Subject: Reconnaissance drone for fire brigades

Good morning,

We equip fire brigades and want to offer them a battery quadcopter for reconnaissance. One firefighter flies it with a hand controller. It sends back daylight zoom and thermal pictures from a stabilised camera and measures distances up to 1,500 m. We expect to order 100 a year, each with one battery in the craft and one for exchange.

Our operating permission ends at 4 kg at take-off. The payload, camera mount included, may weigh up to 1.48 kg. Crews will swap it for other payloads, so it must come off without tools. Its mounting must stand a 2 g pull-out, and the whole craft a 4 g landing, even if it touches down nose first. With the propellers off, the craft must fit a locker space of 550 by 500 by 320 mm.

With the camera we need 25 minutes of hover on one battery. Our vehicles charge packs of 22.2 V nominal. A firefighter in gloves must be able to change the battery in half a minute without tools, and a battery that isn't pushed fully home must not leave the craft powered.

The camera should turn at least 140 degrees to each side of the nose. It must keep the horizon level when the craft banks by 35 degrees, and still look straight down when the craft brakes 20 degrees nose-up. After landing it must not touch flat ground, whichever way it hangs.

The craft works in rain, spray and soot, so we ask for IP43. Our workshops should be able to replace an arm or a leg without sending the craft back.

Please let us have your proposal.

Kind regards

**Design reasoning**

**What 4 kg leaves for the craft**

With 1.48 kg of payload, 2.52 kg remain for craft and battery. A camera payload of 0.55 kg makes the flying budget 3.07 kg. The loads are 20 N of full thrust at each rotor, 30 N at the payload coupling in a 2 g pull-out, and about 50 N from the battery in a 4 g landing.

**Rotor spacing and propeller**

The rotors stand 450 mm apart across and 396 mm along. With pods of 46 mm the craft measures 496 by 442 mm. Propellers of 381 mm pass each other with 15 mm to spare.

The locker would allow 432 mm propellers on wider centres, which hover on about 12 % less power. But torque at a given thrust grows with diameter. At 20 N, a 381 mm disc needs 169 W ideally, or 260 W at a figure of merit of 0.65. At 6,500 rpm that is 0.38 N m, against the 4006 motor's peak of 0.4. That margin of 5 % rests on an assumed figure of merit, so torque at full thrust has to be measured on a stand. The larger propeller would need 0.43 N m and a heavier motor. If the full payload brings heavier motors anyway, this choice has to be weighed again.

The blades are moulded in glass-filled nylon, 400 of each hand a year, because each must match its partner in weight and shape. They fold between a milled hub and a plate.

**Camera ahead, battery behind**

A battery on top would keep the belly free, but crowd the satellite antennas. I hang the battery under the tail, where it balances a camera under the nose. About 1.32 kg at 52 mm behind the middle gives 69 kg mm; the gimbal's 0.59 kg at 113 mm ahead gives 67.

The gimbal's roll and tilt axes cross 86 mm above the floor. At 45° of roll with a camera corner down, 86 − 0.71 × (52 + 41) leaves about 20 mm.

**Arms that leave the middle free**

The arms are carbon tubes, 20 by 18 mm, at 35° to the cross axis. Radial arms of the same length would end 38 mm fore and aft of the middle, level with the backs of the power board's plugs. At 35° they end at 59 mm and the leads have room to turn. Full thrust acts 200 mm from the outer clamp, so 4.0 N m over 270 mm³ gives 15 MPa.

Two clamps, 33 mm apart, hold each arm between two plates of 1.5 mm 7075 aluminium. Carbon plates would be lighter. Aluminium takes the radio's 4 W straight into the air gap above the battery, and I pay for that in mass. Plates are laser-cut. Clamps are milled from 7075 and motor pods from 6061. A pin at each end of an arm sets its twist, so a replacement needs no alignment.

**Legs for a nose-first landing**

At 4.4 kg and 4 g, each leg takes 86 N. If only the front cushions touch, the force lies 129 mm ahead of the strut and 64 mm outside its clamp. The resulting 12.4 N m over 166 mm³ puts 75 MPa in the 16 by 14 mm carbon tube. The 12 by 10 mm skid carries more: 86 N at 114 mm from the tee's end, over 88 mm³, makes about 112 MPa. Sintered nylon tees join struts and skids, and slit aluminium sockets grip the struts, so a leg comes out with two screws.

**A battery that is either home or off**

Loose leads with hand plugs are slow in gloves. The pack instead slides on two rails against a floating plug, and a sprung lever hooks 3 mm deep behind a catch on its side. An ejector spring at 3.1 N/mm, compressed by 16 mm, pushes with 50 N at home. Where the 7 mm blades part it still gives 28 N, against an estimated 22 N of drag and contact grip. An unlatched pack should therefore be pushed off its contacts.

The thumb needs 5 to 7 N for the latch spring and about 11 N for friction at the hook (0.3 × 50 × 26/36).

Six cells of 10 Ah give 22.2 V. Four motors at 16 A and the gimbal's 4 A fuse make 68 A, within the 80 A contacts and the 90 A main plug.

**Three direct drives for the camera**

Geared servos bring backlash into the picture, so each axis has a frameless motor of 0.08 N m rated and 0.14 peak. To reach 120°/s in 0.1 s, pan needs about 44 mN m (0.59 kg at 60 mm), roll 20 (0.47 kg at 45 mm) and tilt 4. The camera is balanced about roll and tilt.

The roll bearings, 8 mm apart, carry the most. In a 4 g landing 18 N at 57 mm puts about 148 N on the nearer one, against a static rating of some 270 N.

A slip ring would allow endless pan but would have to pass video. Leads through hollow shafts allow 160° each way, and a steel stop in each joint protects them; how many such twists they last has to be tested. Tilt goes 120° down, roll 45° each way. The links are milled aluminium, with the leads in a covered channel.

The payload hangs from four rubber dampers by a threaded ring that turns by hand. A ball detent locks it and a key sets its direction. Two keepers catch it if the dampers tear.

**Rain without a sealed box**

Canopy, lower shell, battery bay and battery cases are sintered nylon, since 100 craft a year don't justify moulds for such shapes. O-rings close the arms, and foam grips the leads where they enter. Air enters through mesh and leaves by slots 0.9 mm wide. Water that gets in runs out below the plate through channels 0.8 mm high. The pods drain through slots 0.9 mm wide, since a 2 mm hole would admit a 1 mm wire. Sealant fills their grommets, where such a wire would also slip in beside the phase leads, and the lamp boards are varnished.

**Leads and bought units**

Motors, speed controllers, flight controller, receiver, radio, camera modules and hand controller are bought. Supply and signal leads run inside the arms. Each satellite antenna's coax has a loop, so the canopy can be lifted before it is unplugged.

**Build and repair order**

Leg sockets, power board and radio go on the lower plate first. The plate then joins the lower shell and battery bay, and the gimbal hanger follows. The finished arms are laid on their pins. Caps, upper plate and flight electronics close the frame, then canopy and legs follow. Gimbal, propellers and battery come last. To change an arm, the workshop lifts the canopy and upper plate and unplugs the arm.

**Check against the brief**

- Locker space: met, at 496 by 442 by 285 mm.
- 4 kg at take-off: met with the camera, at an estimated 3.5 kg, though 14 % over my budget. Missed with 1.48 kg of payload, at about 4.4 kg. Until the frame is lighter, the payload must stay below about 1.07 kg, a limit to be confirmed by weighing the finished craft. For the full 1.48 kg, craft and battery must lose about 0.4 kg: a carbon upper plate saves only about 25 g (20 cm³ at 1.26 g/cm³ less), the rest has to be worked out piece by piece.
- 2 g at the payload mounting: to be tested, since the rubber dampers, at about 7 N each, have no stated load rating. The cradle plate sees about 37 MPa even at 4 g. The motors are the weaker side: with full payload the front pair hovers at about 0.23 N m, above its 0.2 rating. All four must become a size rated above 0.23 N m, which adds to the mass to be lost. At 1.07 kg of payload the front pair still needs 0.20 (10.5 N × 0.019 m), against 0.16 with the camera, so the motors' temperature in hover must be measured before anything heavier than the camera flies.
- 4 g landing: to be tested on the whole craft. The roll bearings hold by calculation, at 148 N of 270. Skids and struts, at 112 and 75 MPa, still need the tube maker's bending strength as a limit, with the strut's pin hole counted. The tees see about 28 MPa (86 N × 129 mm over 390 mm³) of some 48 for sintered nylon, before notches, which have to be worked out before release.
- 25 minutes of hover: to be tested. Ideal power is 191 W; at 50 % overall, 80 % of 222 Wh lasts 28 minutes.
- 22.2 V: met, at 6 × 3.7 V. The buyer must still say which plug the vehicles' chargers have, as the pack has only its blade socket.
- Tool-free payload change: met.
- Battery change in gloves: to be tested.
- Battery not home: to be tested, since 28 N against 22 is a thin margin when soot raises the drag. One data pin is therefore only 1.3 mm long. It parts where the ejector still pushes with 46 N, and on the ground the battery manager then cuts the power. The 0.6 mm of play that hook and pivot leave a latched pack doesn't part it.
- Camera angles: met, at 160° pan, 45° roll and 120° down, where 110° is needed.
- Clear of the ground: met, by about 20 mm.
- Zoom and thermal pictures: both cameras, the encoder and the video radio are in the model; picture and radio link are to be tested.
- Distance to 1,500 m: met by the module's rating; to be tested through its window.
- IP43: missed at the motors, which are open for cooling; whether that is acceptable is a question for the buyer. The pods' 0.9 mm slots keep out a 1 mm wire, and the speed controllers behind them are sealed. Pods, hull, gimbal and the battery with its plug are to be tested.
- Arm and leg replacement: met. The clamp screws need a torque driver set to 0.6 N m, as the clamps' thin crowns are highly stressed.
- Volume: the processes suit 100 a year; not costed.

**Open points**

The model that follows has neither the larger motors nor the lighter frame yet.

- The buyer's answers on open motors and on the chargers' plug: they hold up the craft's release.
- The tests of full thrust, landing, dampers, hover, battery, shaft leads, pictures, radio link, rangefinder and rain, and the strength limits of tubes and tees: so do these.
- Motor temperature and the craft's weighing: they hold up every payload heavier than the camera.
- Motor rating and surplus mass: they hold up only payloads above 1.07 kg.

design.py (build123d, millimetres) builds the pieces and their assembly, and ends with product, the parts list, where each made piece names the folder of its shop programs. Its other words: bodies: what moves as one, the first standing still; joins: how the copies of a body hold; joints: a tree, each at 0 in the pose drawn; stops: copies that meet at the end of a range; followers: pushed along until they touch; springs: their two ends; cables: drawn only; order: each copy with the way it comes from, and how far; show: about six seconds of the product at work; beside: lies by the product; yearly: how many are made in a year; spec: the ratings, loads, sizes and flows of such a product; drives: what moves each axis; tools: tool points with their payload; balances: it walks, flies, swims or balances. Part 1 of 5:

FILE: design.py
"""Reconnaissance quadcopter for fire brigades, with its exchange battery and hand controller. x across, nose toward -y, z up."""

import functools
import math

from build123d import *


# Arms. Heights of the airframe count from the plane of the tubes' axes; stations along an arm count inward from its rotor axis
MOTOR_X, MOTOR_Y = 225, 198
ARM_Z, ARM_ANGLE = 233, 35
ARM_D, ARM_START, ARM_LENGTH = 20, 24, 218
TUBE_WALL = 1
PIN, PIN_HOLE, PIN_SLIDE, POD_PIN_AT = (2, 4), 1.98, 2.05, 40  # ISO 2338 pins clock each tube at both ends
CORNERS = [(-1, -1), (1, -1), (-1, 1), (1, 1)]  # front right, front left, rear right, rear left
SIDES = (-1, 1)

# Centre frame
PLATE_T, FRAME_HALF = 1.5, 12
DECK_Z, KEEL_Z = FRAME_HALF + PLATE_T, -FRAME_HALF - PLATE_T
CLAMP_STATIONS, CLAMP_SCREW, CLAMP_L, CLAMP_W, CLAMP_GAP = (203, 236), 12.5, 31, 7, 0.2  # tightened to 0.6 N m, which puts 300 MPa in the crowns; the ears meet before they yield
PIN_LUG = 5  # carries a saddle's pin beside its crown
SADDLE_PIN_X = -(CLAMP_W + PIN_LUG) / 2
PILOT_D, PILOT_H = 4.8, PLATE_T - 0.2  # the caps' two collars locate the upper plate, and end under its face so that the screws clamp it
LOWER_PLATE = [(23, 128), (54, 97), (73, 73), (54, 30), (51, 0)]  # a quarter of the outline
UPPER_PLATE = [(13, 60), (17, 79), (52.5, 100), (74, 70), (47, 45), (47, 30), (51.5, 6)]
LEAD_WINDOW, LEAD_SEAL_T = (0, -63.5, 24, 18), 3  # x, y, width, length
MAIN_WAY, GIMBAL_WAY, DATA_WAY = (5.45, -59.6, 3.6), (7, -68.5, 2), (0, -68.5, 1.2)  # the seal's holes for the leads: x, y, diameter
UPPER_WINDOWS = [(0, -10, 22, 22), (0, -43, 40, 14), (0, 36, 12, 22), *[(side * 29, y, 12, length) for side in SIDES for y, length in ((15, 22), (-15, 18), (38, 12), (-36, 12))]]
ARM_WINDOW = (20, 20)  # in the upper plate, between each arm's clamps
SPACER_X, SPACER_Y, STUD_L, SPACER_TAP = 43.5, 24, 8, 7
M2_CLEAR, M25_CLEAR, M3_CLEAR, TAPPING_CLEAR, TAPPING_PILOT = 2.3, 2.8, 3.2, 2.5, 1.8
M25_COARSE, M3_COARSE = 3.1, 3.6  # ISO 273 coarse, where a long pattern of holes meets a sintered piece
PRINT_PLAY, HEAD_ROOM = 0.25, 6.6  # the second clears an M3 button head

# Shells. Rows: y, half width, height of the shoulder, the hump's half width at its foot and at its ridge, and its rise
SHELL_ROWS = [(-134, 26, 6, 12, 7, 0.5), (-122, 38, 9, 18, 10, 0.5), (-106, 54, 15, 22, 12, 1), (-90, 68, 20, 24, 13, 1.5), (-73, 80, 20, 27, 15, 6), (-54, 73, 22, 31, 18, 10),
              (-32, 61, 24, 34, 21, 11), (0, 57, 25, 35, 22, 10), (32, 61, 24, 33, 20, 7), (54, 73, 22, 29, 17, 4), (73, 80, 20, 25, 14, 2), (90, 68, 20, 23, 13, 0.5),
              (106, 54, 17, 22, 12, 0.5), (122, 38, 14, 18, 10, 0.5), (134, 26, 9, 12, 7, 0.5)]
SHELL_END, VALLEY = SHELL_ROWS[-1][0], 0.15  # between shoulder and hump the skin dips by this share of its height
SHELL_WALL, FLOOR_T, LIP_T, LIP_H, LIP_L, LIP_PLAY = 1.3, 2, 1, 2.5, 126, 0.5
BELLY_Z, SHELL_TUCK = KEEL_Z - FLOOR_T, 2.5
FLOOR_WINDOW = [(18, 116), (21, 88), (45, 88), (53, 99), (73, 71), (45, 46), (36, 32), (36, 22), (32, 14)]  # a quarter of it
COLLAR_D, COLLAR_AT, COLLAR_LENGTH, SEAL_AT, SEAL_CORD = 27, 184, 12, 187.5, 2
SEAL_DEPTH, SEAL_W = 0.8 * SEAL_CORD, 1.4 * SEAL_CORD  # grooves of the O-rings
BUMP_D, BUMP_TOP, BUMP_R = 16, 23.5, 6
SPINE, SPINE_H = [(5, -77), (13, -52), (14, 0), (11, 42), (5, 76)], 1.2  # half the outline of the raised panel on the hump
HUMP_RIB, HUMP_RIB_W = [(19, -70), (27, -5), (19, 66)], 1.8  # along each flank of the hump
HOOD_ROWS = [(54, 26, 17), (77, 18, 11.5)]  # over each leg socket: x, width, top
VENT_X, VENT_Z, VENT_LEAN, VENT_L, VENT_W, VENT_T, VENT_SLOTS = 50.5, 20.2, 36, 52, 9, 1.4, 8
MESH_T = 0.2
POST_D, NOSE_POST, TAIL_POST, WAIST_POST = 6.5, (38, -106), (20, 121), (52, 35)  # a driver reaches each past the gimbal mount and the battery's rails
POST_SLOT_L = 3.6  # at nose and tail the lower shell's screw holes are slots along the craft, which take up the two shells' unlike shrinkage
TAIL_SLOTS, TAIL_SLOT_PITCH, TAIL_SLOT_W = 13, 2.4, 0.9  # air outlet, too narrow for a 1 mm wire
BAFFLE_Y, BAFFLE_W, BAFFLE_T, BAFFLE_H = 129.3, 36, 1, 10  # keeps spray from the tail's slots off compass and radio
WEEP_W, WEEP_H, WEEP_END = 16, 0.8, 130.5  # at nose and tail a channel under the lower plate drains the hull into the floor's window, too low for a 1 mm wire
PUCK_Y, PUCK_SEATS, PUCK_D, PUCK_TOP_D, PUCK_H = 102, (9, 17), 42, 38, 35
PUCK_SCREW_R, PUCK_TAP, PUCK_SEAL, SEAT_T, GROUND_D, GROUND_T, SERVICE_LOOP_R = 13, 6, 32, 2.8, 40, 0.5, 18

# Pods
POD_D, POD_HALF, POD_WALL, POD_DECK = 46, 12, 1.2, 1.6
POD_SHOULDER, SLEEVE_D, SLEEVE_END, BOND_PLAY = 25, 23, 50, 0.1
POD_SCREW, POD_BOSS_D, POD_TAP, POD_WAY_D = 18.5, 6, 6, 17
GROMMET_X, GROMMET_HOLE, FERRULE_BORE, FERRULE_L = -17.2, 6, 15, 4
CAP_H, CAP_TIP_D, CAP_WALL, CAP_SEAT, CAP_SEAM = 11, 22, 1.2, 4, 0.2
CAP_DRAIN = (0.9, 4)  # too narrow for a 1 mm wire
DISC_D, DISC_T, POD_FLOOR_T, DISC_SLOT_X, DISC_SLOT = 43, 1, 0.8, 14, (9, 8)
ESC_SIZE, ESC_X = (28, 15, 6), -4.5
SMA_D, SMA_HOLE, SMA_L, SMA_PANEL, SMA_GRIP = 6.35, 6.5, 11, 2.5, 7.5  # SMA socket, 1/4-36
ROD_D, ROD_TIP_D, ROD_L = 8, 6, 84

# Rotors
MOTOR_D, MOTOR_H, MOTOR_BASE_D, MOTOR_BASE_H, STATOR_D, STATOR_H = 44.4, 18, 39, 3.5, 40, 6
MOTOR_SCREW_R, PROP_SCREW, PROP_PILOT, PROP_SEAT_D = 12.5, 6, 4, 18  # four M3 on a 25 circle; two M3 12 apart round a 4 pilot
MOTOR_BEARING, MOTOR_BEARING_Z = (4, 9, 4), (1, 8.5)
ROTOR_ANGLES, ROTOR_HANDS = (47, 125, 109, 24), (-1, 1, 1, -1)  # hand 1 turns anticlockwise, seen from above
PROP_D, PIVOT, HUB_T, HUB_GAP, HUB_PLATE_T, HUB_W, HUB_BOSS_D = 381, 17, 3, 5, 2, 13, 19
ROOT_D, ROOT_T, ROOT_BORE, ROOT_PLAY, FOLD = 13, 4, 5, 0.2, (118, 124)
ROOT_WASHER = (HUB_GAP - ROOT_T) / 2  # a wave spring and a washer lie under each blade
# Blade rows: distance from the pivot, chord, leading edge ahead of the pivot, pitch angle, thickness, camber
BLADE_ROWS = [(3, 9, 4.5, 0, 3.6, 0), (10, 11, 5, 3, 3.4, 0.1), (20, 17, 7, 14, 3, 0.5), (35, 24, 9.5, 19, 2.8, 0.9), (55, 28, 11, 17, 2.6, 1.1), (85, 27, 10.5, 12.5, 2.3, 1.1),
              (120, 23, 9, 9.5, 1.9, 0.9), (150, 18, 7, 7.5, 1.5, 0.6), (166, 14, 5, 7, 1.2, 0.4), (PROP_D / 2 - PIVOT, 8, 2, 7, 1, 0.1)]
AEROFOIL = [(0, 0), (0.06, 0.55), (0.17, 0.9), (0.33, 1), (0.55, 0.8), (0.8, 0.35), (1, 0)]  # share of the chord, share of the thickness
BLADE_EDGE = 0.8

# Landing gear
SKID_X, SKID_D, SKID_L, STRUT_D, STRUT_L, SPLAY = 142, 12, 274, 16, 226, 18
CUSHION_D, CUSHION_L, CUSHION_END, CUSHION_GRIP = 25, 28, 6, 0.4
SKID_Z = CUSHION_D / 2
TEE_D, TEE_L, TEE_COLLAR, TEE_SOCKET_D, TEE_H = 15, 30, (16.5, 3), 19.6, 36
TEE_FLOOR, TEE_PIN_Z, TEE_DRAIN, STRUT_NOTCH = 10, 24, (3, 2), 3
HIP_X = SKID_X - (ARM_Z - SKID_Z) * math.tan(math.radians(SPLAY))  # where a strut's axis meets the plane of the arms
STRUT_TOP = TEE_FLOOR + STRUT_L - (ARM_Z - SKID_Z) / math.cos(math.radians(SPLAY))
SOCKET_D, SOCKET_TOP, SOCKET_BOTTOM, SOCKET_EAR, SOCKET_SCREWS, SOCKET_FILLET, SLIT = 19.5, 6, -25, 14.3, (-3, -19), 5, 1.2
TONGUE_X, TONGUE_W, TONGUE_SCREWS, FORK_L, FORK_W = 35.5, 10, (39, 47), 18, 9

# Battery; its origin is the middle of the front face's lower edge
PACK_L, PACK_W, PACK_H, PACK_SEAM, PACK_WALL, PACK_FOOT_L = 180, 78, 60, 46, 1.5, 172
PACK_NOSE, PACK_TAIL = 8, 12  # bevels of the front and rear corners
GROOVE_Z, GROOVE_DEPTH, GROOVE_L, GROOVE_FLARE, FLARE_L = (52.5, 56), 2.5, 152, 2, 22
PANELS, PANEL_DEPTH, GAUGE_Y, GAUGE_SIZE = [(42, -3, 26), (47, 36, 132)], 1, 171, (30, 9)  # sunk in the lid: width, from y, to y
PACK_BEVEL, REBATE_W, REBATE_Y = 1.2, 5, (14, 158)  # along the lid's upper edges
KEY_SIZE, KEY_Z, VENT_PATCH_D, VENT_PATCH_Z = (40, 11), 52.5, 10, 30  # on the rear face
CELL_SIZE, CELL_Y, CELLS = (68, 146, 7.9), 89, 6
TAB_X, TAB_SIZE, TAB_L, TAB_FOLD, TAB_DROP, TAB_PROUD = 13, (12, 0.4), 6.5, 1.5, 5.5, 1  # folded to an S, 17 of tab span 6.5 and follow the swelling cells
PAD_SIZE, PAD_T, PAD_FITTED = (56, 130), 5, 4.4  # a stack that has swollen by 8 % squeezes both pads to half
WALL_PAD_L, WALL_PAD_Z, SHOULDER_PAD, WALL_PAD_T, CELL_GAP, RIB_T = 50, (8, 42), (13.5, 47), 4, 3.5, 2
LINKS_SIZE, LINK_POSTS, LINK_POST_D, LINK_NOTCH, MANAGER_SIZE, MANAGER_GAP = (44, 1.2, 44.2), [(-13, 7), (13, 30.5)], 4, (10, 6), (44, 4, 34), 2
PACK_SCREW_X, SPIGOT_WALL, SPIGOT_H = (30, 24), 1.2, 2
PACK_SCREWS = [(side * x, y) for x, y in zip(PACK_SCREW_X, (8, 169)) for side in SIDES]
CONTACT_SIZE, CONTACT_Z, BLADES_SIZE, CONTACT_RIB = (40, 9, 9), 52, (30, 7, 5), (44, 2, 5)  # the rib: width, thickness, y
SHORT_PIN_W, SHORT_PIN_L = 1, 1.3  # the data pin that parts first, but not within the 0.6 of play of a latched pack
PACK_FRONT, PACK_Z = -37, BELLY_Z - 2 - PACK_H  # in the craft
SPARE_AT, SPARE_ANGLE = (-281, -237), 11

# Battery bay and latch
RAIL_PLAY, LIP_POINT, PLUG_FLOAT = 0.4, 10, 0.8  # a side; the plug floats on two grommets, so the rails alone carry the battery
RAIL_X, RAIL_Z, RAIL_END, BULKHEAD_Z, BAY_REAR_Y = 47.5, -31, 108, -38, 102
PLUG_T, PLUG_SCREW, PLUG_PANEL, PLUG_GROMMET, GROMMET_LIP, HARNESS_SLOT = 6, 15, 3, 7, 1.5, (16, 7)
BULKHEAD_T = PLUG_T + GROMMET_LIP + PLUG_PANEL
LATCH_AT, LATCH_Z, LATCH_T, LATCH_ARM, LATCH_TAIL, LATCH_TURN = (48, 62), -44.2, 12, 26, 36, 9
BARB_H, LATCH_BITE, HOOK_PLAY = 3.5, 3, 0.3
LATCH_R, LATCH_PLAY, LATCH_PIN, STOP_AT, STOP_W, GUARD_AT, GUARD_H = 4.5, 0.3, 25, 14, 8, 42, 6
SPRING_AT, SPRING_D, SPRING_WIRE, SPRING_L = 18, 6.4, 0.7, 14
EJECTOR_X, EJECTOR_PIN, EJECTOR_STROKE, EJECTOR_SPARE = 27, 35, 8, 0.3  # its stroke is longer than the plug's blades
EJECTOR_SPRING_D, EJECTOR_WIRE, EJECTOR_SPRING_L = 7.6, 1.1, 23  # 50 N at home and 28 N where the blades part, against 12 N of drag and 10 N in the contacts
SHOULDER_D, SHOULDER_HEAD, WASHER_M4 = 4, (7, 3), (4.3, 9, 0.8)  # shoulder screws M3, washer ISO 7089

# Electronics
POWER_SIZE, POWER_T, POWER_LIFT, POWER_SCREW = (68, 64), 1.6, 3, (30, 27)
POWER_Z = -FRAME_HALF + POWER_LIFT + POWER_T  # the board's upper face
XT30_X, XT30_SIZE, XT30_PIN_D, XT_PLUG_L = 18.5, (10, 13, 5.2), 2.7, 8
XT90_SIZE, XT90_Y, XT90_REACH, XT90_PITCH, XT90_PIN_D, MAIN_LEAD = (20.8, 27, 10.3), -16, 24.6, 10.9, 3.8, 3.8  # its mouth lies XT90_REACH ahead of its pins; the leads are 10 AWG
ARM_JACK, PAYLOAD_JACK, RADIO_JACK, PILOT_JACK = (28, 10), (17.5, -12), (0, 28), (3, -4)
PILOT_Y, PILOT_SIZE, STACK, MOUNT_D, MOUNT_H = -10, (38, 38, 7), 30.5, 7, 9  # 30.5 square board stack, M3
RECEIVER_Y, RECEIVER_SIZE, RECEIVER_SCREW = 36, (30, 38, 8), (10, 14)
RADIO_Y, RADIO_SIZE, RADIO_SCREW, SINK_BASE, SINK_FIN, SINK_FINS, SINK_PITCH = 95, (36, 40, 7), (14.5, 13), 3, (1, 6), 6, 4.2
COMPASS_Y, COMPASS_SIZE = 121.5, (16, 12, 4)  # in the tail, over 200 from the gimbal's magnets and behind the battery's currents
PLUGS = {"Signal plug": (6.25, 4.15), "Camera plug": (7.5, 4.15), "Harness plug": (13.75, 4.15), "Payload plug": (11.8, 4.5), "Coax plug": (3.5, 0)}  # JST GH with 4, 5 and 10 poles, JST PH with 5, MMCX
PORT_DEPTH, PLUG_GRIP = 3, 2.5

# Gimbal mount; heights count from the floor
PAN_Y, PAN_Z, GIMBAL_Z = -113, 160, 86
DAMPER_X, DAMPER_Y, DAMPER_D, DAMPER_WAIST, DAMPER_H, DAMPER_END = 41, 33, 13, 9, 22, 5
HANGER_T, HANGER_BOLTS = 1.5, [(28, -100), (19, -121)]
KEEPERS, KEEPER_D, KEEPER_L, KEEPER_TAP, KEEPER_HOLE, KEEPER_WASHER = [(-20, -DAMPER_Y), (20, DAMPER_Y)], 5, 28, 7, 9, (3.2, 12, 1)  # catch the cradle if its dampers tear
HANGER_Z = ARM_Z + BELLY_Z - HANGER_T
CRADLE_Z = HANGER_Z - DAMPER_H - HANGER_T
BOX_SIZE, BOX_SCREW, STEERING_SIZE = (54, 46, 17), (22.5, 18.5), (36, 26, 6)
BOX_WINDOW, BOX_WINDOW_Z, BOX_SEAL, BOX_FRAME, DRIP = (16, 5.5), 11, (20, 9), 1.2, 4  # the leads dip by DRIP before they enter
BOX_LEADS = {"power": (5, 2.4), "video": (-6, 2)}  # x, diameter
COUPLING_THREAD, COUPLING_PITCH, COUPLING_SCREW_R, RING_D, RING_LIP, FLANGE_D, FLANGE_T = 40, 0.75, 13, 44, 1.5, 39, 2.5
KEY_R, KEY_D, KEY_L = 12, 5, 7  # out of its hole, the key holds the payload further off than the ring's thread reaches
CONTACTS_D, PADS_T, LEDGE_T, LEDGE_BORE, PEG_AT, PEG_D = 13, 2, 1, 7, (-5.2, 0), 1.5  # each half of the connector lies on a ledge, clocked by its peg
FLUTES, FLUTE_D, FLUTE_DEPTH, FLUTE_L = 30, 3, 0.7, 6
DETENT_SIZE, DETENT_SCREW, PLUNGER, PLUNGER_BALL, PLUNGER_STROKE = (20, 8, 8), 6.5, (4, 9), 2.5, 0.8

# Gimbal joint. Along its axis from the bell's face: bell, base, then the cup of the link that carries it
JOINT_D, BELL_L, BELL_FLOOR, BELL_BORE, BELL_SCREW_R, BELL_ANGLES = 36, 12, 3, 33.4, 9, (45, 160, 290)  # uneven, so that a bell fits its link one way only
RING_BORE, RING_Z, COIL_D, COIL_Z, COIL_STACK = 28.6, (4.5, 10), 28, (3.8, 10.7), 5
STATOR_SEAT = (sum(COIL_Z) + COIL_STACK) / 2
SKIRT_BORE, SKIRT_D = 36.6, 38.2  # the base's skirt laps the bell and keeps rain out of their gap
BASE_Z, BASE_TUBE_D, BASE_NOSE, BASE_SCREW_R, SPIGOT_D, SPIGOT_BORE, SPIGOT_L = (12.5, 15.5), 15, 3.3, 13, 17, 14, 1.2
PHASE_R, PHASE_ANGLE, PHASE_D, PHASE_BORE, PHASE_LINER_L = 12.5, 315, 3, 2.5, 6
JOINT_BEARING, BEARING_Z, RACE_IN, RACE_OUT = (8, 12, 3.5), (4, 12), 9.2, 10.9  # MR128ZZ
LAND = (BEARING_Z[0] + JOINT_BEARING[2], BEARING_Z[1])
SHAFT_D, SHAFT_BORE, SHAFT_HEAD, SHAFT_PRESS, SHAFT_THREAD, SHAFT_PITCH, SHAFT_TIP_D = 8, 5, (11, 1.5), 0.03, 7, 0.5, 6.3
SEAT_PRESS, JOURNAL_D, JOURNAL_PRESS, IDLER_SEAT, LINER_BORE = 0.01, 7.99, 0.005, 12.02, 4  # the joints have seats N7 and journals g6, the idler a journal k5 and a seat G7
RANGES = {"pan": (-160, 160), "roll": (-45, 45), "tilt": (-45, 120)}  # tilt: straight down with the craft 30 degrees nose-up
DOWEL_D, DOWEL_HEAD, DOWEL_R, DOWEL_ANGLE, DOWEL_Z = 2, (2.6, 1.5), 14.5, 135, 10.6  # its head clocks the base in its cup, and its tip runs in the stop ring
STOP_D, STOP_T, STOP_BORE, STOP_WINDOW_D, STOP_TAB, OVERRUN = 34.3, 1.5, 28.3, 31.4, 3, 3  # the stops lie OVERRUN degrees beyond each range
NUT_AF, NUT_L, NUT_RELIEF, MAGNET_D, MAGNET_T = 11, 3, (7.2, 1.2), 12, 2.5
CUP_FLOOR, CUP_END, CUP_BORE, BOARD_BOSS, BOARD_Z, BOARD_D, BOARD_T, BOARD_HOLE = 17.3, 26.5, 32.1, 5.2, 21.6, 32, 1, 6
LINE_JACK_X, STATOR_JACK, JACK_L = 10.3, (-6.2, -8.6), 4.6  # Pico-EZmate sockets on the board's back; their mouths face +x
COVER_T, COVER_SEAT, SEALANT = 1.2, 1.9, 0.05
DRAIN_D, DRAIN_DEPTH, DRAIN_ANGLES = 2.5, 3, {"pan": (180,), "roll": (250, 290)}  # at the foot of each link's cup; the board's edge parts each into two slits, too narrow for a 1 mm wire

# Gimbal links and camera
ROLL_Y = 51  # the roll bell's face, from the camera's origin
CAMERA_X = -6  # the camera hangs toward the idler, so that it and the yoke balance about the roll axis
CAMERA_AHEAD = 9  # of the pan axis, against the weight of the roll joint behind it
HUB_DEPTH, LINK_BLEND, LINK_CHAMFER, PAN_ARM_W, ELBOW_R, YOKE_H, YOKE_R = 9, 8.5, 1, 14, 34, 16, 20
CHANNEL_W, CHANNEL_DEPTH, HUB_WELL, HUB_GROOVE, STRIP_W, STRIP_T, STRIP_LAP = 5, 4, 6.5, 12, 8, 1, 3  # the leads' way along the outside of each link
HUB_POCKET, HUB_POCKET_R, HUB_FLOOR, HUB_POCKET_ANGLES = (16, 8), 10.8, 1.5, {"pan": (102.5, 225), "roll": (225, 347.5)}  # lighten the hubs under the bells, between the screws
IDLER_X, IDLER_T, IDLER_D, IDLER_ROOT, IDLER_SCREW, IDLER_REBATE, IDLER_SEAT_Z, IDLER_TAP = -50, 6.5, 28, 20, 4.5, 1, -4.5, 7
CAMERA_W, CAMERA_H, CAMERA_FRONT, CAMERA_REAR, CAMERA_R = 92, 48, -33, 27, 5  # front and rear balance about the tilt axis
TILT_X = CAMERA_W / 2  # the tilt bell's face
CAMERA_WALL, POCKET_R, TRUNNION_RIB, BEZEL_T, BEZEL_POST_D = 1.2, 8.2, (5, 2), 3, 4.8
THERMAL_AT, ZOOM_AT, LASER_AT, PROCESSOR_AT = (-14, -4), (22, -1), (-31, 14), (-8, 18.5)  # x, z
PROCESSOR_SIZE = (32, 6, 44)
THERMAL_D, ZOOM_D, LASER_D, WINDOW_T = 35, 26, 10, 1.5
CORE_SCREWS = {THERMAL_AT: 9, ZOOM_AT: 9, LASER_AT: 3.5, PROCESSOR_AT: 11}  # half the distance between each module's two screws
GASKET_T, GASKET_GAP, GASKET_W = 1.5, 1, 2
BEZEL_RIB_T, BEZEL_RIB_H = 1, 12  # from post to post along the bezel's long sides
BACK_RIBS, RIB_W = (-13.5, -8.5, 4, 9), 1.6
BACK_T, BACK_RIB, BACK_SCREW, TRUNNION_D, TRUNNION_PILOT, TRUNNION_T, TRUNNION_SCREW = 1.6, 2, (40.5, 18.5), 33, 23, 1.5, 14

# Hand controller; its origin is the middle of the face's lower edge
HANDSET_AT, HANDSET_ANGLE, HANDSET_DEPTH = (328, -257), -45, 42
HANDSET_OUTLINE = [(92, 0), (141, 25), (141, 124), (112, 139)]  # half of it: x, z
SCREEN_SIZE, SCREEN_Z, STICK_AT, STICK_WELL = (155, 95), 75, (112, 102), 30
HANDSET_FACE, HANDSET_PANEL, FACE_DEPTH, HANDSET_PANEL_DEPTH = [(87, 20), (131, 41), (132, 120), (118, 126)], [(87, 27), (128, 46), (128, 121), (87, 121)], 2, 4  # sunk round the screen, and deeper on each side of it
HANDSET_BROW, BROW_SLOPE = [(80, 129), (145, 122)], 32  # where the sloping band on top and its corner facets leave the face
DIAL_AT, DIAL_D, DIAL_W, DIAL_RIDGES = (123, 125), 20, 9, 24
STATUS_LAMPS, STATUS_PITCH, STATUS_Z = 6, 8, 11
KEY_AT, BUTTONS_AT = (101, 53), [(123, 67), (120, 51), (98, 72)]
AERIAL_AT, AERIAL_HINGE_Z, AERIAL_L, AERIAL_D = (88, 28), 183, 145, 11


ADD, CUT = Mode.ADD, Mode.SUBTRACT


def polar(r, angle):
    return r * math.cos(math.radians(angle)), r * math.sin(math.radians(angle))


def circle_of(r, count, first=0):
    return [polar(r, first + 360 * k / count) for k in range(count)]


def four(x, y):
    return [(i * x, j * y) for i, j in CORNERS]


def shifted(points, x, y):
    return [(u + x, v + y) for u, v in points]


def both_sides(half):
    """A closed outline from its +x half."""
    return half + [(-x, y) for x, y in reversed(half)]


def all_round(quarter):
    """A closed outline from its +x, +y quarter."""
    return both_sides(quarter + [(x, -y) for x, y in reversed(quarter) if y])


def posts(d, points, z0, z1, mode=ADD, on=Location()):
    """Upright pins or holes."""
    with Locations(*[on * Pos(x, y, (z0 + z1) / 2) for x, y in points]):
        Cylinder(d / 2, abs(z1 - z0), mode=mode)


def block(xs, ys, zs, mode=ADD, on=Location()):
    with Locations(on * Pos(sum(xs) / 2, sum(ys) / 2, sum(zs) / 2)):
        Box(*(abs(b - a) for a, b in (xs, ys, zs)), mode=mode)


def pad(width, length, r, z0, z1, mode=ADD, on=Location()):
    """A rectangle with round corners, from z0 to z1."""
    with BuildSketch(Plane(on * Pos(0, 0, z0))) as face:
        RectangleRounded(width, length, r)
    extrude(face.sketch, z1 - z0, mode=mode)


def prism(points, r, z0, z1, mode=ADD, on=Location()):
    """A polygon with round corners, from z0 to z1."""
    plane = Plane(on * Pos(0, 0, z0))
    with BuildSketch(plane) as face:
        Polygon(*points, align=None)
        if r:
            fillet(face.vertices(), r)
    extrude(face.sketch, z1 - z0, dir=plane.z_dir, mode=mode)


def turned(profile, mode=ADD, on=Location()):
    """A body of revolution about z, from (diameter, z) corners."""
    with BuildSketch(Plane(on * Location(Plane.XZ))) as face:
        Polygon(*[(d / 2, z) for d, z in profile], align=None)
    revolve(face.sketch, Axis.Z.located(on), mode=mode)


def hexagon(across, z0, z1, mode=ADD, on=Location()):
    prism(circle_of(across / math.sqrt(3), 6), 0, z0, z1, mode, on)


def along(at, axis, side=None):
    """A place whose z points along the axis."""
    return Location(Plane(at, x_dir=side, z_dir=axis))


def through(a, b):
    return -a / 2 + b, a / 2 + b


UP, UNDER, AFT, AHEAD = (0, 0, 1), (0, 0, -1), (0, 1, 0), (0, -1, 0)
DOWN = Rot(180, 0, 0)
ALONG_X, ALONG_Y = along((0, 0, 0), (1, 0, 0), (0, 1, 0)), along((0, 0, 0), (0, 1, 0), (1, 0, 0))
FRONT = Location(Plane.XZ)  # its x and y are the piece's x and z, and its z points toward -y
ARMS = [Pos(i * MOTOR_X, j * MOTOR_Y) * Rot(0, 0, math.degrees(math.atan2(-j * polar(1, ARM_ANGLE)[1], -i * polar(1, ARM_ANGLE)[0]))) for i, j in CORNERS]
CLAMPS = [arm * Pos(station, 0) for arm in ARMS for station in CLAMP_STATIONS]
CLAMP_SCREWS = [(0, side * CLAMP_SCREW) for side in SIDES]
CLAMP_HOLES = [tuple((clamp * Pos(*at)).position)[:2] for clamp in CLAMPS for at in CLAMP_SCREWS]
TONGUE_HOLES = [(side * x, 0) for side in SIDES for x in TONGUE_SCREWS]
SPACER_HOLES, BAY_HOLES = four(SPACER_X, SPACER_Y), [(side * SPACER_X, BAY_REAR_Y) for side in SIDES]
END_HOLES, WAIST_HOLES = both_sides([NOSE_POST, TAIL_POST]), four(*WAIST_POST)
POST_HOLES = END_HOLES + WAIST_HOLES
HANGER_HOLES = both_sides(HANGER_BOLTS)
STACK_HOLES, RECEIVER_HOLES = shifted(four(STACK / 2, STACK / 2), 0, PILOT_Y), shifted(four(*RECEIVER_SCREW), 0, RECEIVER_Y)
RADIO_HOLES = shifted(four(*RADIO_SCREW), 0, RADIO_Y)
PUCKS = [Pos(0, side * PUCK_Y, z) * Rot(0, 0, 90 * side) for side, z in zip(SIDES, PUCK_SEATS)]
VENTS = [Rot(0, 0, turn) * Pos(VENT_X, 0, VENT_Z) * Rot(0, VENT_LEAN, 0) for turn in (180, 0)]
POD_HOLES, PROP_HOLES, PIVOTS = [(0, -POD_SCREW), (0, POD_SCREW)], [(0, -PROP_SCREW), (0, PROP_SCREW)], [(-PIVOT, 0), (PIVOT, 0)]
MOTOR_HOLES, BELL_HOLES = circle_of(MOTOR_SCREW_R, 4, 45), [polar(BELL_SCREW_R, angle) for angle in BELL_ANGLES]
LONG_HOLES, SHORT_HOLES, PHASE_HOLE = circle_of(BASE_SCREW_R, 2, 90), circle_of(BASE_SCREW_R, 2, 0), polar(PHASE_R, PHASE_ANGLE)
DOWEL_AT = polar(DOWEL_R, DOWEL_ANGLE)
UNSPLAY = Rot(0, SPLAY, 0) * Pos(-HIP_X, 0)  # the airframe's axes, seen from a leg socket
LEGS = [Rot(0, 0, turn) for turn in (180, 0)]


# Shells

def evenly(rows, count, first, last):
    """Rows at even steps of their first number, on curves through the given ones that never overshoot."""
    rates = [[(v - u) / (b[0] - a[0]) for u, v in zip(a, b)] for a, b in zip(rows, rows[1:])]
    slopes = [rates[0], *([2 * p * q / (p + q) if p * q > 0 else 0 for p, q in zip(a, b)] for a, b in zip(rates, rates[1:])), rates[-1]]
    out = []
    for i in range(count):
        s = first + (last - first) * i / (count - 1)
        k = sum(row[0] <= s for row in rows[1:-1])
        h = rows[k + 1][0] - rows[k][0]
        t = (s - rows[k][0]) / h
        out.append([(1 + 2 * t) * (1 - t) ** 2 * a + t * (1 - t) ** 2 * h * p + t * t * (3 - 2 * t) * b + t * t * (t - 1) * h * q for a, b, p, q in zip(rows[k], rows[k + 1], slopes[k], slopes[k + 1])])
    return out


def shell_rows(inset, end):
    """The shells' rows from -end to end, drawn in by the inset square to the side."""
    rows = evenly(SHELL_ROWS, 29, -end, end)
    near = zip([rows[0], *rows], [*rows[1:], rows[-1]])
    return [(r[0], r[1] - inset * math.hypot(1, (b[1] - a[1]) / (b[0] - a[0])), *r[2:]) for r, (a, b) in zip(rows, near)]


def softened(half, y):
    """Points across the canopy at y, which follow the corners of its +x half and blend each."""
    corners = [Vector(x, y, z) for x, z in both_sides(half)]
    points = [corners[0]]
    for a, b, c in zip(corners, corners[1:], corners[2:]):
        start, end = b + (a - b) * 0.25, b + (c - b) * 0.25
        points += [(points[-1] + start) / 2, start, (start + b * 2 + end) / 4, end]
    return points + [(points[-1] + corners[-1]) / 2, corners[-1]]


def canopy_body(inset=0):
    """What lies under the canopy's skin, down to a little below the seam."""
    grid, end = [], SHELL_END - inset
    for y, half, shoulder, foot, ridge, rise in shell_rows(inset, SHELL_END + 1):
        top, bevel = shoulder - inset, 2.5 + shoulder * shoulder / 110 - inset / 2
        grid.append(softened([(half, -5), (half, top - bevel), (half - 1.35 * bevel, top + 0.5), (foot - inset / 3, top - VALLEY * shoulder), (ridge - inset / 3, top + rise)], y))
    skin = Face.make_surface_from_array_of_points(grid, tol=0.03, min_deg=3, max_deg=3)
    stock = Solid.make_box(2 * MOTOR_X, 2 * end, 2 * PUCK_H, Plane((-MOTOR_X, -end, -2 - inset)))
    return min(stock.split(skin, Keep.ALL), key=lambda piece: piece.volume)


def plan(inset, z):
    """The shells' outline at their seam, drawn in by the inset."""
    right = [Vector(half, y, z) for y, half, *_ in shell_rows(inset, SHELL_END - inset)]
    left = [Vector(-p.X, p.Y, z) for p in reversed(right)]
    steps = list(range(len(right)))
    return Wire([Edge.make_spline(right, parameters=steps), Edge.make_line(right[-1], left[0]), Edge.make_spline(left, parameters=steps), Edge.make_line(left[-1], right[0])])


def hull_body(*levels):
    """Through the plan at each (inset, height)."""
    return Solid.make_loft([plan(inset, z) for inset, z in levels], ruled=True)


def collars():
    for arm in ARMS:
        turned([(0, 0), (COLLAR_D - 2, 0), (COLLAR_D, 1), (COLLAR_D, COLLAR_LENGTH), (0, COLLAR_LENGTH)], on=arm * Pos(COLLAR_AT, 0) * ALONG_X)


def trim(z0, z1):
    block(through(2 * MOTOR_X, 0), through(2 * MOTOR_Y, 0), (z0, z1), CUT)


def leg_ways(width):
    """Notches that follow the necks of the leg sockets."""
    for leg in LEGS:
        extrude(leg * UNSPLAY.inverse() * socket_side(PRINT_PLAY), width / 2, both=True, mode=CUT)


def arm_and_leg_ways():
    """Bores for the arms with the grooves of their O-rings, and notches for the leg sockets."""
    bore, groove, half = ARM_D + 2 * PRINT_PLAY, ARM_D + 2 * SEAL_DEPTH, SEAL_W / 2
    for arm in ARMS:
        turned([(0, COLLAR_AT - 4), (bore, COLLAR_AT - 4), (bore, SEAL_AT - half), (groove, SEAL_AT - half), (groove, SEAL_AT + half), (bore, SEAL_AT + half), (bore, CLAMP_STATIONS[0]), (0, CLAMP_STATIONS[0])], CUT, arm * ALONG_X)
    leg_ways(TONGUE_W + 2 * PRINT_PLAY)


@functools.cache
def make_canopy():
    with BuildPart() as room:
        add(canopy_body(SHELL_WALL))
        for puck in PUCKS:
            posts(PUCK_D + 4, [(0, 0)], -SEAT_T, PUCK_H, CUT, puck)
        for vent in VENTS:
            pad(VENT_W + 3, VENT_L + 3, 3, -VENT_T - MESH_T - 1.2, 5, CUT, vent)
        posts(POST_D, POST_HOLES, -5, PUCK_H, CUT)
    with BuildPart() as spine:
        add(Pos(0, 0, SPINE_H) * canopy_body())
        with BuildSketch(Plane.XY.offset(DECK_Z)) as raised:
            Polygon(*both_sides(SPINE), align=None)
            fillet(raised.vertices(), 3)
            for side in SIDES:
                SlotArc(Edge.make_three_point_arc(*[(side * x, y) for x, y in HUMP_RIB]), HUMP_RIB_W)
        extrude(raised.sketch, 2 * PUCK_H, dir=UP, mode=Mode.INTERSECT)
    with BuildPart() as domes:  # over the outer clamp screws
        posts(BUMP_D, four(*(abs(v) for v in CLAMP_HOLES[0])), DECK_Z, BUMP_TOP)
        fillet(domes.edges().group_by(Axis.Z)[-1], BUMP_R)
    with BuildPart() as hoods:  # shed the rain past the leg sockets' necks and bores
        for leg in LEGS:
            sections = []
            for x, width, top in HOOD_ROWS:
                with BuildSketch(Plane(leg * Pos(x, 0, top / 2) * ALONG_X)) as section:
                    RectangleRounded(width, top, 2)
                sections.append(section.sketch)
            loft(sections)
        leg_ways(2 * HOOD_ROWS[0][1])
    with BuildPart() as canopy:
        add(canopy_body())
        for feature in (spine, domes, hoods):
            add(feature.part)
        collars()
        for puck in PUCKS:
            turned([(0, -5), (PUCK_D + 6, -5), (PUCK_D + 3, 0), (0, 0)], on=puck)
            turned([(0, 0), (PUCK_D + 1, 0), (PUCK_D + 2, 20), (0, 20)], CUT, puck)
        add(room.part, mode=CUT)
        trim(-COLLAR_D, 0)
        for puck in PUCKS:
            posts(M25_CLEAR, circle_of(PUCK_SCREW_R, 3), -SEAT_T - 1, 1, CUT, puck)
            posts(12, [(0, 0)], -SEAT_T - 1, 1, CUT, puck)
            posts(GROUND_D + 1, [(0, 0)], -8, -SEAT_T, CUT, puck)
            inner, outer = through(2 * SEAL_W, PUCK_SEAL + SEAL_CORD)
            turned([(inner, -SEAL_DEPTH), (outer, -SEAL_DEPTH), (outer, 0), (inner, 0)], CUT, puck)  # for the O-ring
        for vent in VENTS:
            pad(VENT_W + 0.4, VENT_L + 0.4, 2.2, -VENT_T - MESH_T, 6, CUT, vent)
            pad(VENT_W - 3, VENT_L - 3, 1, -VENT_T - MESH_T - 1.3, 0, CUT, vent)
        posts(POST_D - 0.5, POST_HOLES, -FRAME_HALF, 0)
        posts(3.5, POST_HOLES, -FRAME_HALF, -FRAME_HALF + 7.5, CUT)  # for M2.5 heat-set inserts
        arm_and_leg_ways()
    return canopy.part


@functools.cache
def make_lower_shell():
    outer, inner = SHELL_WALL + LIP_PLAY, SHELL_WALL + LIP_PLAY + LIP_T
    with BuildPart() as lip:  # rises inside the canopy's flanks and keeps spray out
        add(hull_body((outer, -0.5), (outer, LIP_H)))
        block(through(2 * MOTOR_X, 0), through(LIP_L, 0), (-4, 4), Mode.INTERSECT)
    with BuildPart() as shell:
        add(hull_body((SHELL_TUCK, BELLY_Z), (0, BELLY_Z / 2), (0, 1)))
        collars()
        trim(0, COLLAR_D)
        add(lip.part)
        add(hull_body((SHELL_TUCK + 0.6, KEEL_Z), (SHELL_WALL, BELLY_Z / 2), (SHELL_WALL, -3), (inner, -1), (inner, LIP_H + 1)), mode=CUT)
        prism(all_round(FLOOR_WINDOW), 2, BELLY_Z - 1, KEEL_Z + 0.1, CUT)
        block(through(BAFFLE_W, 0), through(BAFFLE_T, BAFFLE_Y), (KEEL_Z, KEEL_Z + BAFFLE_H))
        block(through(WEEP_W, 0), (-WEEP_END, WEEP_END), (KEEL_Z - WEEP_H, KEEL_Z), CUT)
        posts(M25_COARSE, WAIST_HOLES, BELLY_Z - 1, KEEL_Z + 1, CUT)
        with BuildSketch(Plane.XY.offset(BELLY_Z - 1)) as slots, Locations(*END_HOLES):
            SlotOverall(POST_SLOT_L, M25_COARSE, rotation=90)
        extrude(slots.sketch, FLOOR_T + 2, dir=UP, mode=CUT)
        posts(M3_COARSE, SPACER_HOLES + BAY_HOLES + HANGER_HOLES, BELLY_Z - 1, KEEL_Z + 1, CUT)
        posts(HEAD_ROOM, CLAMP_HOLES, BELLY_Z - 1, KEEL_Z, CUT)
        for side in SIDES:
            pad(TONGUE_SCREWS[1] - TONGUE_SCREWS[0] + HEAD_ROOM, HEAD_ROOM, 3, BELLY_Z - 1, KEEL_Z, CUT, Pos(side * sum(TONGUE_SCREWS) / 2, 0))
        for k in range(TAIL_SLOTS):
            pad(TAIL_SLOT_W, 7, 0.4, SHELL_END - 3, SHELL_END + 1, CUT, Pos((k - (TAIL_SLOTS - 1) / 2) * TAIL_SLOT_PITCH, 0, BELLY_Z / 2) * ALONG_Y)
        arm_and_leg_ways()
    return shell.part


@functools.cache
def make_vent_grille():
    with BuildPart() as grille:
        pad(VENT_W, VENT_L, 2, -VENT_T, 0)
        for k in range(VENT_SLOTS):
            pad(VENT_W - 3.4, 2.4, 1, -2 * VENT_T, VENT_T, CUT, Pos(0, (k - (VENT_SLOTS - 1) / 2) * (VENT_L - 4) / VENT_SLOTS))
    return grille.part


@functools.cache
def make_vent_mesh():
    with BuildPart() as mesh:
        pad(VENT_W, VENT_L, 2, 0, MESH_T)
    return mesh.part


@functools.cache
def make_ground_plane():
    with BuildPart() as disc:
        posts(GROUND_D, [(0, 0)], 0, GROUND_T)
        posts(12, [(0, 0)], 0, GROUND_T, CUT)
        posts(M25_CLEAR, circle_of(PUCK_SCREW_R, 3), 0, GROUND_T, CUT)
    return disc.part


@functools.cache
def make_puck_antenna():
    with BuildPart() as puck:
        turned([(0, 0), (PUCK_D, 0), (PUCK_D, 3.5), (PUCK_D - 1, 4), (PUCK_D, 4.5), (PUCK_TOP_D, PUCK_H), (0, PUCK_H)])  # with the seam between base and radome
        fillet(puck.edges().group_by(Axis.Z)[-1], 3)
        posts(2.5, circle_of(PUCK_SCREW_R, 3), 0, PUCK_TAP, CUT)
        posts(7, [(0, 0)], -7.5, 0)  # angled coax socket
    return puck.part


# Centre frame

def windows(rows, t):
    for x, y, width, length in rows:
        pad(width, length, 4, 0, t, CUT, Pos(x, y))


@functools.cache
def make_lower_plate():
    with BuildPart() as plate:
        prism(all_round(LOWER_PLATE), 4, 0, PLATE_T)
        windows([LEAD_WINDOW], PLATE_T)
        posts(M3_CLEAR, CLAMP_HOLES + TONGUE_HOLES + HANGER_HOLES + four(*POWER_SCREW), 0, PLATE_T, CUT)
        posts(M3_COARSE, SPACER_HOLES + BAY_HOLES, 0, PLATE_T, CUT)
        posts(M25_CLEAR, RADIO_HOLES, 0, PLATE_T, CUT)
        posts(M25_COARSE, POST_HOLES, 0, PLATE_T, CUT)
    return plate.part


@functools.cache
def make_lead_seal():
    """Shuts the lower plate's window and grips the leads, which are pushed in through its slits."""
    x, y, width, length = LEAD_WINDOW
    with BuildPart() as seal:
        pad(width + 6, length + 6, 4, 0, LEAD_SEAL_T, on=Pos(x, y))
        for u, v, d in [DATA_WAY, *[(side * u, v, d) for u, v, d in (MAIN_WAY, GIMBAL_WAY) for side in SIDES]]:
            posts(d, [(u, v)], 0, LEAD_SEAL_T, CUT)
            block(through(0.4, u), (v, v + math.copysign(length, v - y)), (0, LEAD_SEAL_T), CUT)
    return seal.part


@functools.cache
def make_upper_plate():
    with BuildPart() as plate:
        prism(all_round(UPPER_PLATE), 3, 0, PLATE_T)
        windows(UPPER_WINDOWS, PLATE_T)
        for arm in ARMS:
            pad(*ARM_WINDOW, 4, 0, PLATE_T, CUT, arm * Pos(sum(CLAMP_STATIONS) / 2, 0))
        posts(PILOT_D + 0.2, CLAMP_HOLES, 0, PLATE_T, CUT)
        posts(M3_CLEAR, TONGUE_HOLES + STACK_HOLES, 0, PLATE_T, CUT)
        posts(M3_COARSE, SPACER_HOLES, 0, PLATE_T, CUT)  # the spacers stand in the battery bay's inserts
        posts(M25_CLEAR, RECEIVER_HOLES, 0, PLATE_T, CUT)
    return plate.part


def clamp_half(hole, collars):
    """Half of a split clamp. The tube runs along x, and the face at z = FRAME_HALF bears on a plate."""
    with BuildPart() as half:
        block(through(CLAMP_W, 0), through(CLAMP_L, 0), (CLAMP_GAP / 2, FRAME_HALF))
        if not collars:
            block(through(PIN_LUG, SADDLE_PIN_X), through(PIN_LUG, 0), (CLAMP_GAP / 2, FRAME_HALF))
        posts(ARM_D, [(0, 0)], -CLAMP_L, CLAMP_L, CUT, ALONG_X)
        if collars:
            posts(PILOT_D, CLAMP_SCREWS, FRAME_HALF, FRAME_HALF + PILOT_H)
        else:
            posts(PIN_HOLE, [(SADDLE_PIN_X, 0)], 0, FRAME_HALF, CUT)
        posts(hole, CLAMP_SCREWS, 0, DECK_Z, CUT)
    return half.part


@functools.cache
def make_clamp_cap():
    return clamp_half(M3_CLEAR, True)


@functools.cache
def make_clamp_saddle():
    return clamp_half(3, False)


@functools.cache
def make_tube(d, length, holes=(), notch=0):
    """Holes for pins go through one wall, in line with the notch in its far end."""
    with BuildPart() as tube:
        posts(d, [(0, 0)], 0, length)
        posts(d - 2 * TUBE_WALL, [(0, 0)], 0, length, CUT)
        if holes:
            posts(PIN_SLIDE, [(0, z) for z in holes], 0, d, CUT, FRONT)
        if notch:
            with BuildSketch(Plane.XZ), Locations((0, length)):
                SlotCenterToCenter(2 * notch + 1, PIN_SLIDE, rotation=90)
            extrude(amount=d, mode=CUT)
    return tube.part


@functools.cache
def make_frame_spacer():
    with BuildPart() as spacer:
        hexagon(5.5, 0, 2 * FRAME_HALF)
        turned([(0, -STUD_L), (2.4, -STUD_L), (3, 0.3 - STUD_L), (3, 0), (0, 0)])
        posts(3, [(0, 0)], 2 * FRAME_HALF - SPACER_TAP, 2 * FRAME_HALF, CUT)
    return spacer.part


@functools.cache
def make_arm_ferrule():
    """Keeps the leads off the tube's cut edge."""
    spigot = ARM_D - 2 * TUBE_WALL - PRINT_PLAY
    with BuildPart() as ferrule:
        turned([(FERRULE_BORE, -FERRULE_L), (spigot - 0.6, -FERRULE_L), (spigot, 0.3 - FERRULE_L), (spigot, 0), (ARM_D, 0), (ARM_D, 1), (FERRULE_BORE + 2, 1), (FERRULE_BORE, 0)])
    return ferrule.part


# Pods and rotors

@functools.cache
def make_motor_pod():
    with BuildPart() as pod:
        with BuildSketch(Plane.XY.offset(-POD_HALF)) as plan:
            Circle(POD_D / 2)
            Rectangle(POD_SHOULDER, 2 * POD_HALF, align=(Align.MIN, Align.CENTER))
            fillet([v for v in plan.vertices() if 0 < v.X < POD_D / 2 - 1], 5.5)
        extrude(amount=2 * POD_HALF)
        posts(SLEEVE_D, [(0, 0)], POD_SHOULDER, SLEEVE_END, on=ALONG_X)
        with BuildSketch(Plane.XY.offset(-POD_HALF)) as room:
            Circle(POD_D / 2 - POD_WALL)
            with Locations(*[(0, side * (POD_SCREW + POD_BOSS_D / 3)) for side in SIDES]):
                Circle(POD_BOSS_D * 0.8, mode=CUT)
            fillet([v for v in room.vertices() if abs(v.Y) > POD_SCREW + 1], 3.2)
        extrude(amount=2 * POD_HALF - POD_DECK, mode=CUT)
        bore = ARM_D + BOND_PLAY
        turned([(0, 15), (POD_WAY_D, 15), (POD_WAY_D, ARM_START), (bore, ARM_START), (bore, SLEEVE_END - 0.4), (bore + 0.8, SLEEVE_END), (0, SLEEVE_END)], CUT, ALONG_X)
        posts(M3_CLEAR, MOTOR_HOLES, 0, POD_HALF, CUT)
        posts(GROMMET_HOLE, [(GROMMET_X, 0)], 0, POD_HALF, CUT)
        posts(2, POD_HOLES, -POD_HALF, -POD_HALF + POD_TAP, CUT)
        posts(PIN_HOLE, [(POD_PIN_AT, 0)], -POD_HALF, 0, CUT)
    return pod.part

def pod_cap(socket):
    """A dome under a pod, whose rim is z = 0. Its two posts clamp the pod's floor, and under that the lamp board."""
    with BuildPart() as cap:
        for inset, mode in ((0, ADD), (CAP_WALL, CUT)):
            r, tip, low = POD_D / 2 - inset, CAP_TIP_D / 2 - inset / 2, inset - CAP_H
            with BuildSketch(Plane.XZ):
                with BuildLine():
                    Polyline((tip, low), (0, low), (0, 0), (r, 0), (r, -2))
                    Bezier((r, -2), (r - 1, low + 1), (tip, low))
                make_face()
            revolve(axis=Axis.Z, mode=mode)
            if mode == ADD:
                skin = cap.part
        posts(POD_BOSS_D + 1, POD_HOLES, -CAP_H, -POD_FLOOR_T - (0 if socket else DISC_T))
        if socket:  # a thick seat, with a pocket that keeps the socket from turning
            posts(16, [(0, 0)], -CAP_H, SMA_PANEL + 1 - CAP_H)
            block((-4.2, 5.2), (-4.2, 4.2), (SMA_PANEL - CAP_H, 0), CUT)
            posts(SMA_HOLE, [(0, 0)], -CAP_H, 0, CUT)
        add(skin, mode=Mode.INTERSECT)
        trim(-CAP_SEAM, 0)
        posts(M2_CLEAR, POD_HOLES, -CAP_H, 0, CUT)
        posts(4.5, POD_HOLES, -CAP_H, -CAP_SEAT, CUT)
        pad(*CAP_DRAIN, 0.4, -CAP_H, 0, CUT, Pos(-9.5, 0))
    return cap.part


@functools.cache
def make_lamp_cap():
    return pod_cap(False)


@functools.cache
def make_antenna_cap():
    return pod_cap(True)


@functools.cache
def make_lamp_board():
    with BuildPart() as board:
        posts(DISC_D, [(0, 0)], 0, DISC_T)
        posts(2.2, POD_HOLES, 0, DISC_T, CUT)
    return board.part


@functools.cache
def make_pod_floor():
    """Carries the speed controller and leads its heat into the pod."""
    with BuildPart() as floor:
        posts(DISC_D, [(0, 0)], 0, POD_FLOOR_T)
        posts(M2_CLEAR, POD_HOLES, 0, POD_FLOOR_T, CUT)
        pad(*DISC_SLOT, 2.5, 0, POD_FLOOR_T, CUT, Pos(DISC_SLOT_X, 0))  # the lamp board's socket stands through it
    return floor.part


@functools.cache
def make_grommet(hole, panel):
    with BuildPart() as grommet:
        turned([(4, -panel - GROMMET_LIP), (hole + 3, -panel - GROMMET_LIP), (hole + 3, -panel), (hole, -panel), (hole, 0), (hole + 3, 0), (hole + 3, GROMMET_LIP), (4, GROMMET_LIP)])
    return grommet.part


@functools.cache
def make_module(name, size, holes=(), hole=0, depth=0):
    """A bought electronic unit in its case, standing on z = 0, with holes from below and its sockets."""
    with BuildPart() as module:
        pad(size[0], size[1], min(size[1] / 4, 1.5), 0, size[2])
        if holes:
            posts(hole, holes, 0, depth, CUT)
        sockets(name)
    return module.part


@functools.cache
def make_antenna_socket():
    with BuildPart() as socket:
        block((-4, 5), (-4, 4), (0, 5.5))
        posts(SMA_D, [(0, 0)], -SMA_L, 0)
    return socket.part


@functools.cache
def make_rod_antenna():
    with BuildPart() as rod:
        turned([(0, 0), (ROD_D, 0), (ROD_D, -10), (ROD_D - 1, -12), (ROD_TIP_D, -ROD_L), (0, -ROD_L)])
        fillet(rod.edges().group_by(Axis.Z)[0], 1.5)
        posts(SMA_D, [(0, 0)], -SMA_GRIP, 0, CUT)
    return rod.part


@functools.cache
def make_motor_base():
    _, outside, width = MOTOR_BEARING
    with BuildPart() as base:
        posts(MOTOR_BASE_D, [(0, 0)], 0, MOTOR_BASE_H)
        posts(14, circle_of(MOTOR_BASE_D / 2, 4), 0, MOTOR_BASE_H, CUT)  # open between its four feet
        posts(13, [(0, 0)], 0, MOTOR_BEARING_Z[1] + width)
        posts(3, MOTOR_HOLES, 0, MOTOR_BASE_H, CUT)
        posts(outside - 1, [(0, 0)], 0, MOTOR_H, CUT)
        posts(outside, [(0, 0)], 0, MOTOR_BEARING_Z[0] + width, CUT)
        posts(outside, [(0, 0)], MOTOR_BEARING_Z[1], MOTOR_H, CUT)
    return base.part


def wound_stator(d, bore, zs, stack, relief=0):
    with BuildPart() as stator:
        posts(d - 2, [(0, 0)], *zs)
        if relief:  # the stack seats on a shoulder, inside the coils' ends
            posts(relief, [(0, 0)], sum(zs) / 2, zs[1], CUT)
        posts(d, [(0, 0)], *through(stack, sum(zs) / 2))
        posts(bore, [(0, 0)], *zs, CUT)
        with Locations((0, 0, sum(zs) / 2)), PolarLocations(d / 2, 12, 15):  # gaps between the twelve coils
            Box(0.6 * (d - bore), 1, zs[1] - zs[0], mode=CUT)
    return stator.part


@functools.cache
def make_motor_stator():
    return wound_stator(STATOR_D, 13, (MOTOR_BASE_H + 1, MOTOR_H - 5), STATOR_H)


@functools.cache
def make_motor_bell():
    with BuildPart() as bell:
        turned([(0, 0.5), (PROP_PILOT, 0.5), (PROP_PILOT, MOTOR_H - 5.5), (5.4, MOTOR_H - 5.5), (5.4, MOTOR_H - 4.5), (PROP_SEAT_D, MOTOR_H - 4.5), (PROP_SEAT_D + 2, MOTOR_H - 2.5), (MOTOR_D - 4, MOTOR_H - 4),
                (MOTOR_D - 3, MOTOR_H - 4), (MOTOR_D - 3, MOTOR_H - 5), (MOTOR_D, MOTOR_H - 5), (MOTOR_D, MOTOR_H - 3), (MOTOR_D - 3, MOTOR_H - 2), (PROP_SEAT_D + 2, MOTOR_H - 0.8), (PROP_SEAT_D, MOTOR_H), (PROP_PILOT, MOTOR_H),
                (PROP_PILOT, MOTOR_H + 2.6), (PROP_PILOT - 0.8, MOTOR_H + 3), (0, MOTOR_H + 3)])
        for k in range(6):  # air windows between the spokes
            pad(8, 9, 2.5, MOTOR_H - 4.4, MOTOR_H, CUT, Rot(0, 0, 60 * k) * Pos(15, 0))
        posts(3, PROP_HOLES, MOTOR_H - 4.5, MOTOR_H, CUT)
    return bell.part


@functools.cache
def make_ring(bore, outside, width):
    with BuildPart() as ring:
        posts(outside, [(0, 0)], 0, width)
        posts(bore, [(0, 0)], 0, width, CUT)
    return ring.part


def hub_outline(t):
    with BuildSketch() as outline:
        SlotCenterToCenter(2 * PIVOT, HUB_W)
        Circle(HUB_BOSS_D / 2)
        fillet([v for v in outline.vertices() if 1 < abs(v.X) < HUB_BOSS_D / 2], 6)
    extrude(outline.sketch, t)


@functools.cache
def make_hub():
    """The blades turn on its two posts, which also centre the springs and washers under them."""
    with BuildPart() as hub:
        hub_outline(HUB_T)
        posts(HUB_BOSS_D - 1, [(0, 0)], HUB_T, HUB_T + HUB_GAP)
        posts(ROOT_BORE - ROOT_PLAY, PIVOTS, HUB_T, HUB_T + HUB_GAP)
        posts(PROP_PILOT + 0.02, [(0, 0)], 0, HUB_T + HUB_GAP, CUT)
        posts(M3_CLEAR, PROP_HOLES, 0, HUB_T + HUB_GAP, CUT)
        posts(3, PIVOTS, 0, HUB_T + HUB_GAP, CUT)
    return hub.part


@functools.cache
def make_hub_plate():
    with BuildPart() as plate:
        hub_outline(HUB_PLATE_T)
        posts(M3_CLEAR, PROP_HOLES + PIVOTS, 0, HUB_PLATE_T, CUT)
    return plate.part


def blade_line(row, hand, side):
    """Points across a blade at one row: on its upper face (side 1), its mean line (0) or its lower face (-1)."""
    x, chord, lead, pitch, thickness, camber = row
    points = []
    for u, share in AEROFOIL:
        y, z = polar(lead - u * chord, pitch)
        points.append(Vector(x, hand * y, z + 4 * camber * u * (1 - u) + side * (BLADE_EDGE + (thickness - BLADE_EDGE) * share) / 2))
    return points


def blade_curve(points):
    return Edge.make_spline(points, parameters=[u for u, _ in AEROFOIL])


def blade(hand):
    sections = []
    for row in BLADE_ROWS:
        upper, lower = blade_line(row, hand, 1), blade_line(row, hand, -1)
        sections.append(Face(Wire([blade_curve(upper), Edge.make_line(upper[-1], lower[-1]), blade_curve(lower), Edge.make_line(lower[0], upper[0])])))
    with BuildPart() as body:
        loft(sections)
        posts(ROOT_D, [(0, 0)], *through(ROOT_T, 0))
        posts(ROOT_BORE, [(0, 0)], *through(ROOT_T, 0), CUT)
    return body.part


@functools.cache
def make_left_blade():
    return blade(1)


@functools.cache
def make_right_blade():
    return blade(-1)


# Landing gear

def socket_side(play=0):
    """A leg socket seen along the craft: collar, neck and forked tongue."""
    seen = lambda x, z: tuple((UNSPLAY * Pos(x, 0, z)).position)[::2]
    neck = SHELL_ROWS[7][1] + 1
    with BuildSketch(Plane.XZ) as side:
        Polygon(seen(TONGUE_X, -FRAME_HALF), seen(neck + 3, -FRAME_HALF), (-SOCKET_D / 2 - 0.5, SOCKET_BOTTOM), (SOCKET_EAR + 3.5, SOCKET_BOTTOM), (SOCKET_EAR + 3.5, SOCKET_TOP), (-SOCKET_D / 2 + 4, SOCKET_TOP),
                seen(neck - 3, FRAME_HALF - 3), seen(neck - 6, FRAME_HALF), seen(TONGUE_X, FRAME_HALF), align=None)
        for corner in (seen(neck + 3, -FRAME_HALF), (-SOCKET_D / 2 + 4, SOCKET_TOP), seen(neck - 3, FRAME_HALF - 3)):
            fillet(side.vertices().sort_by_distance((*corner, 0))[0], 3.5)
        with Locations(seen(TONGUE_X, 0)):
            SlotOverall(2 * FORK_L, FORK_W, rotation=-SPLAY, mode=CUT)
        if play:
            offset(amount=play)
    return side.sketch
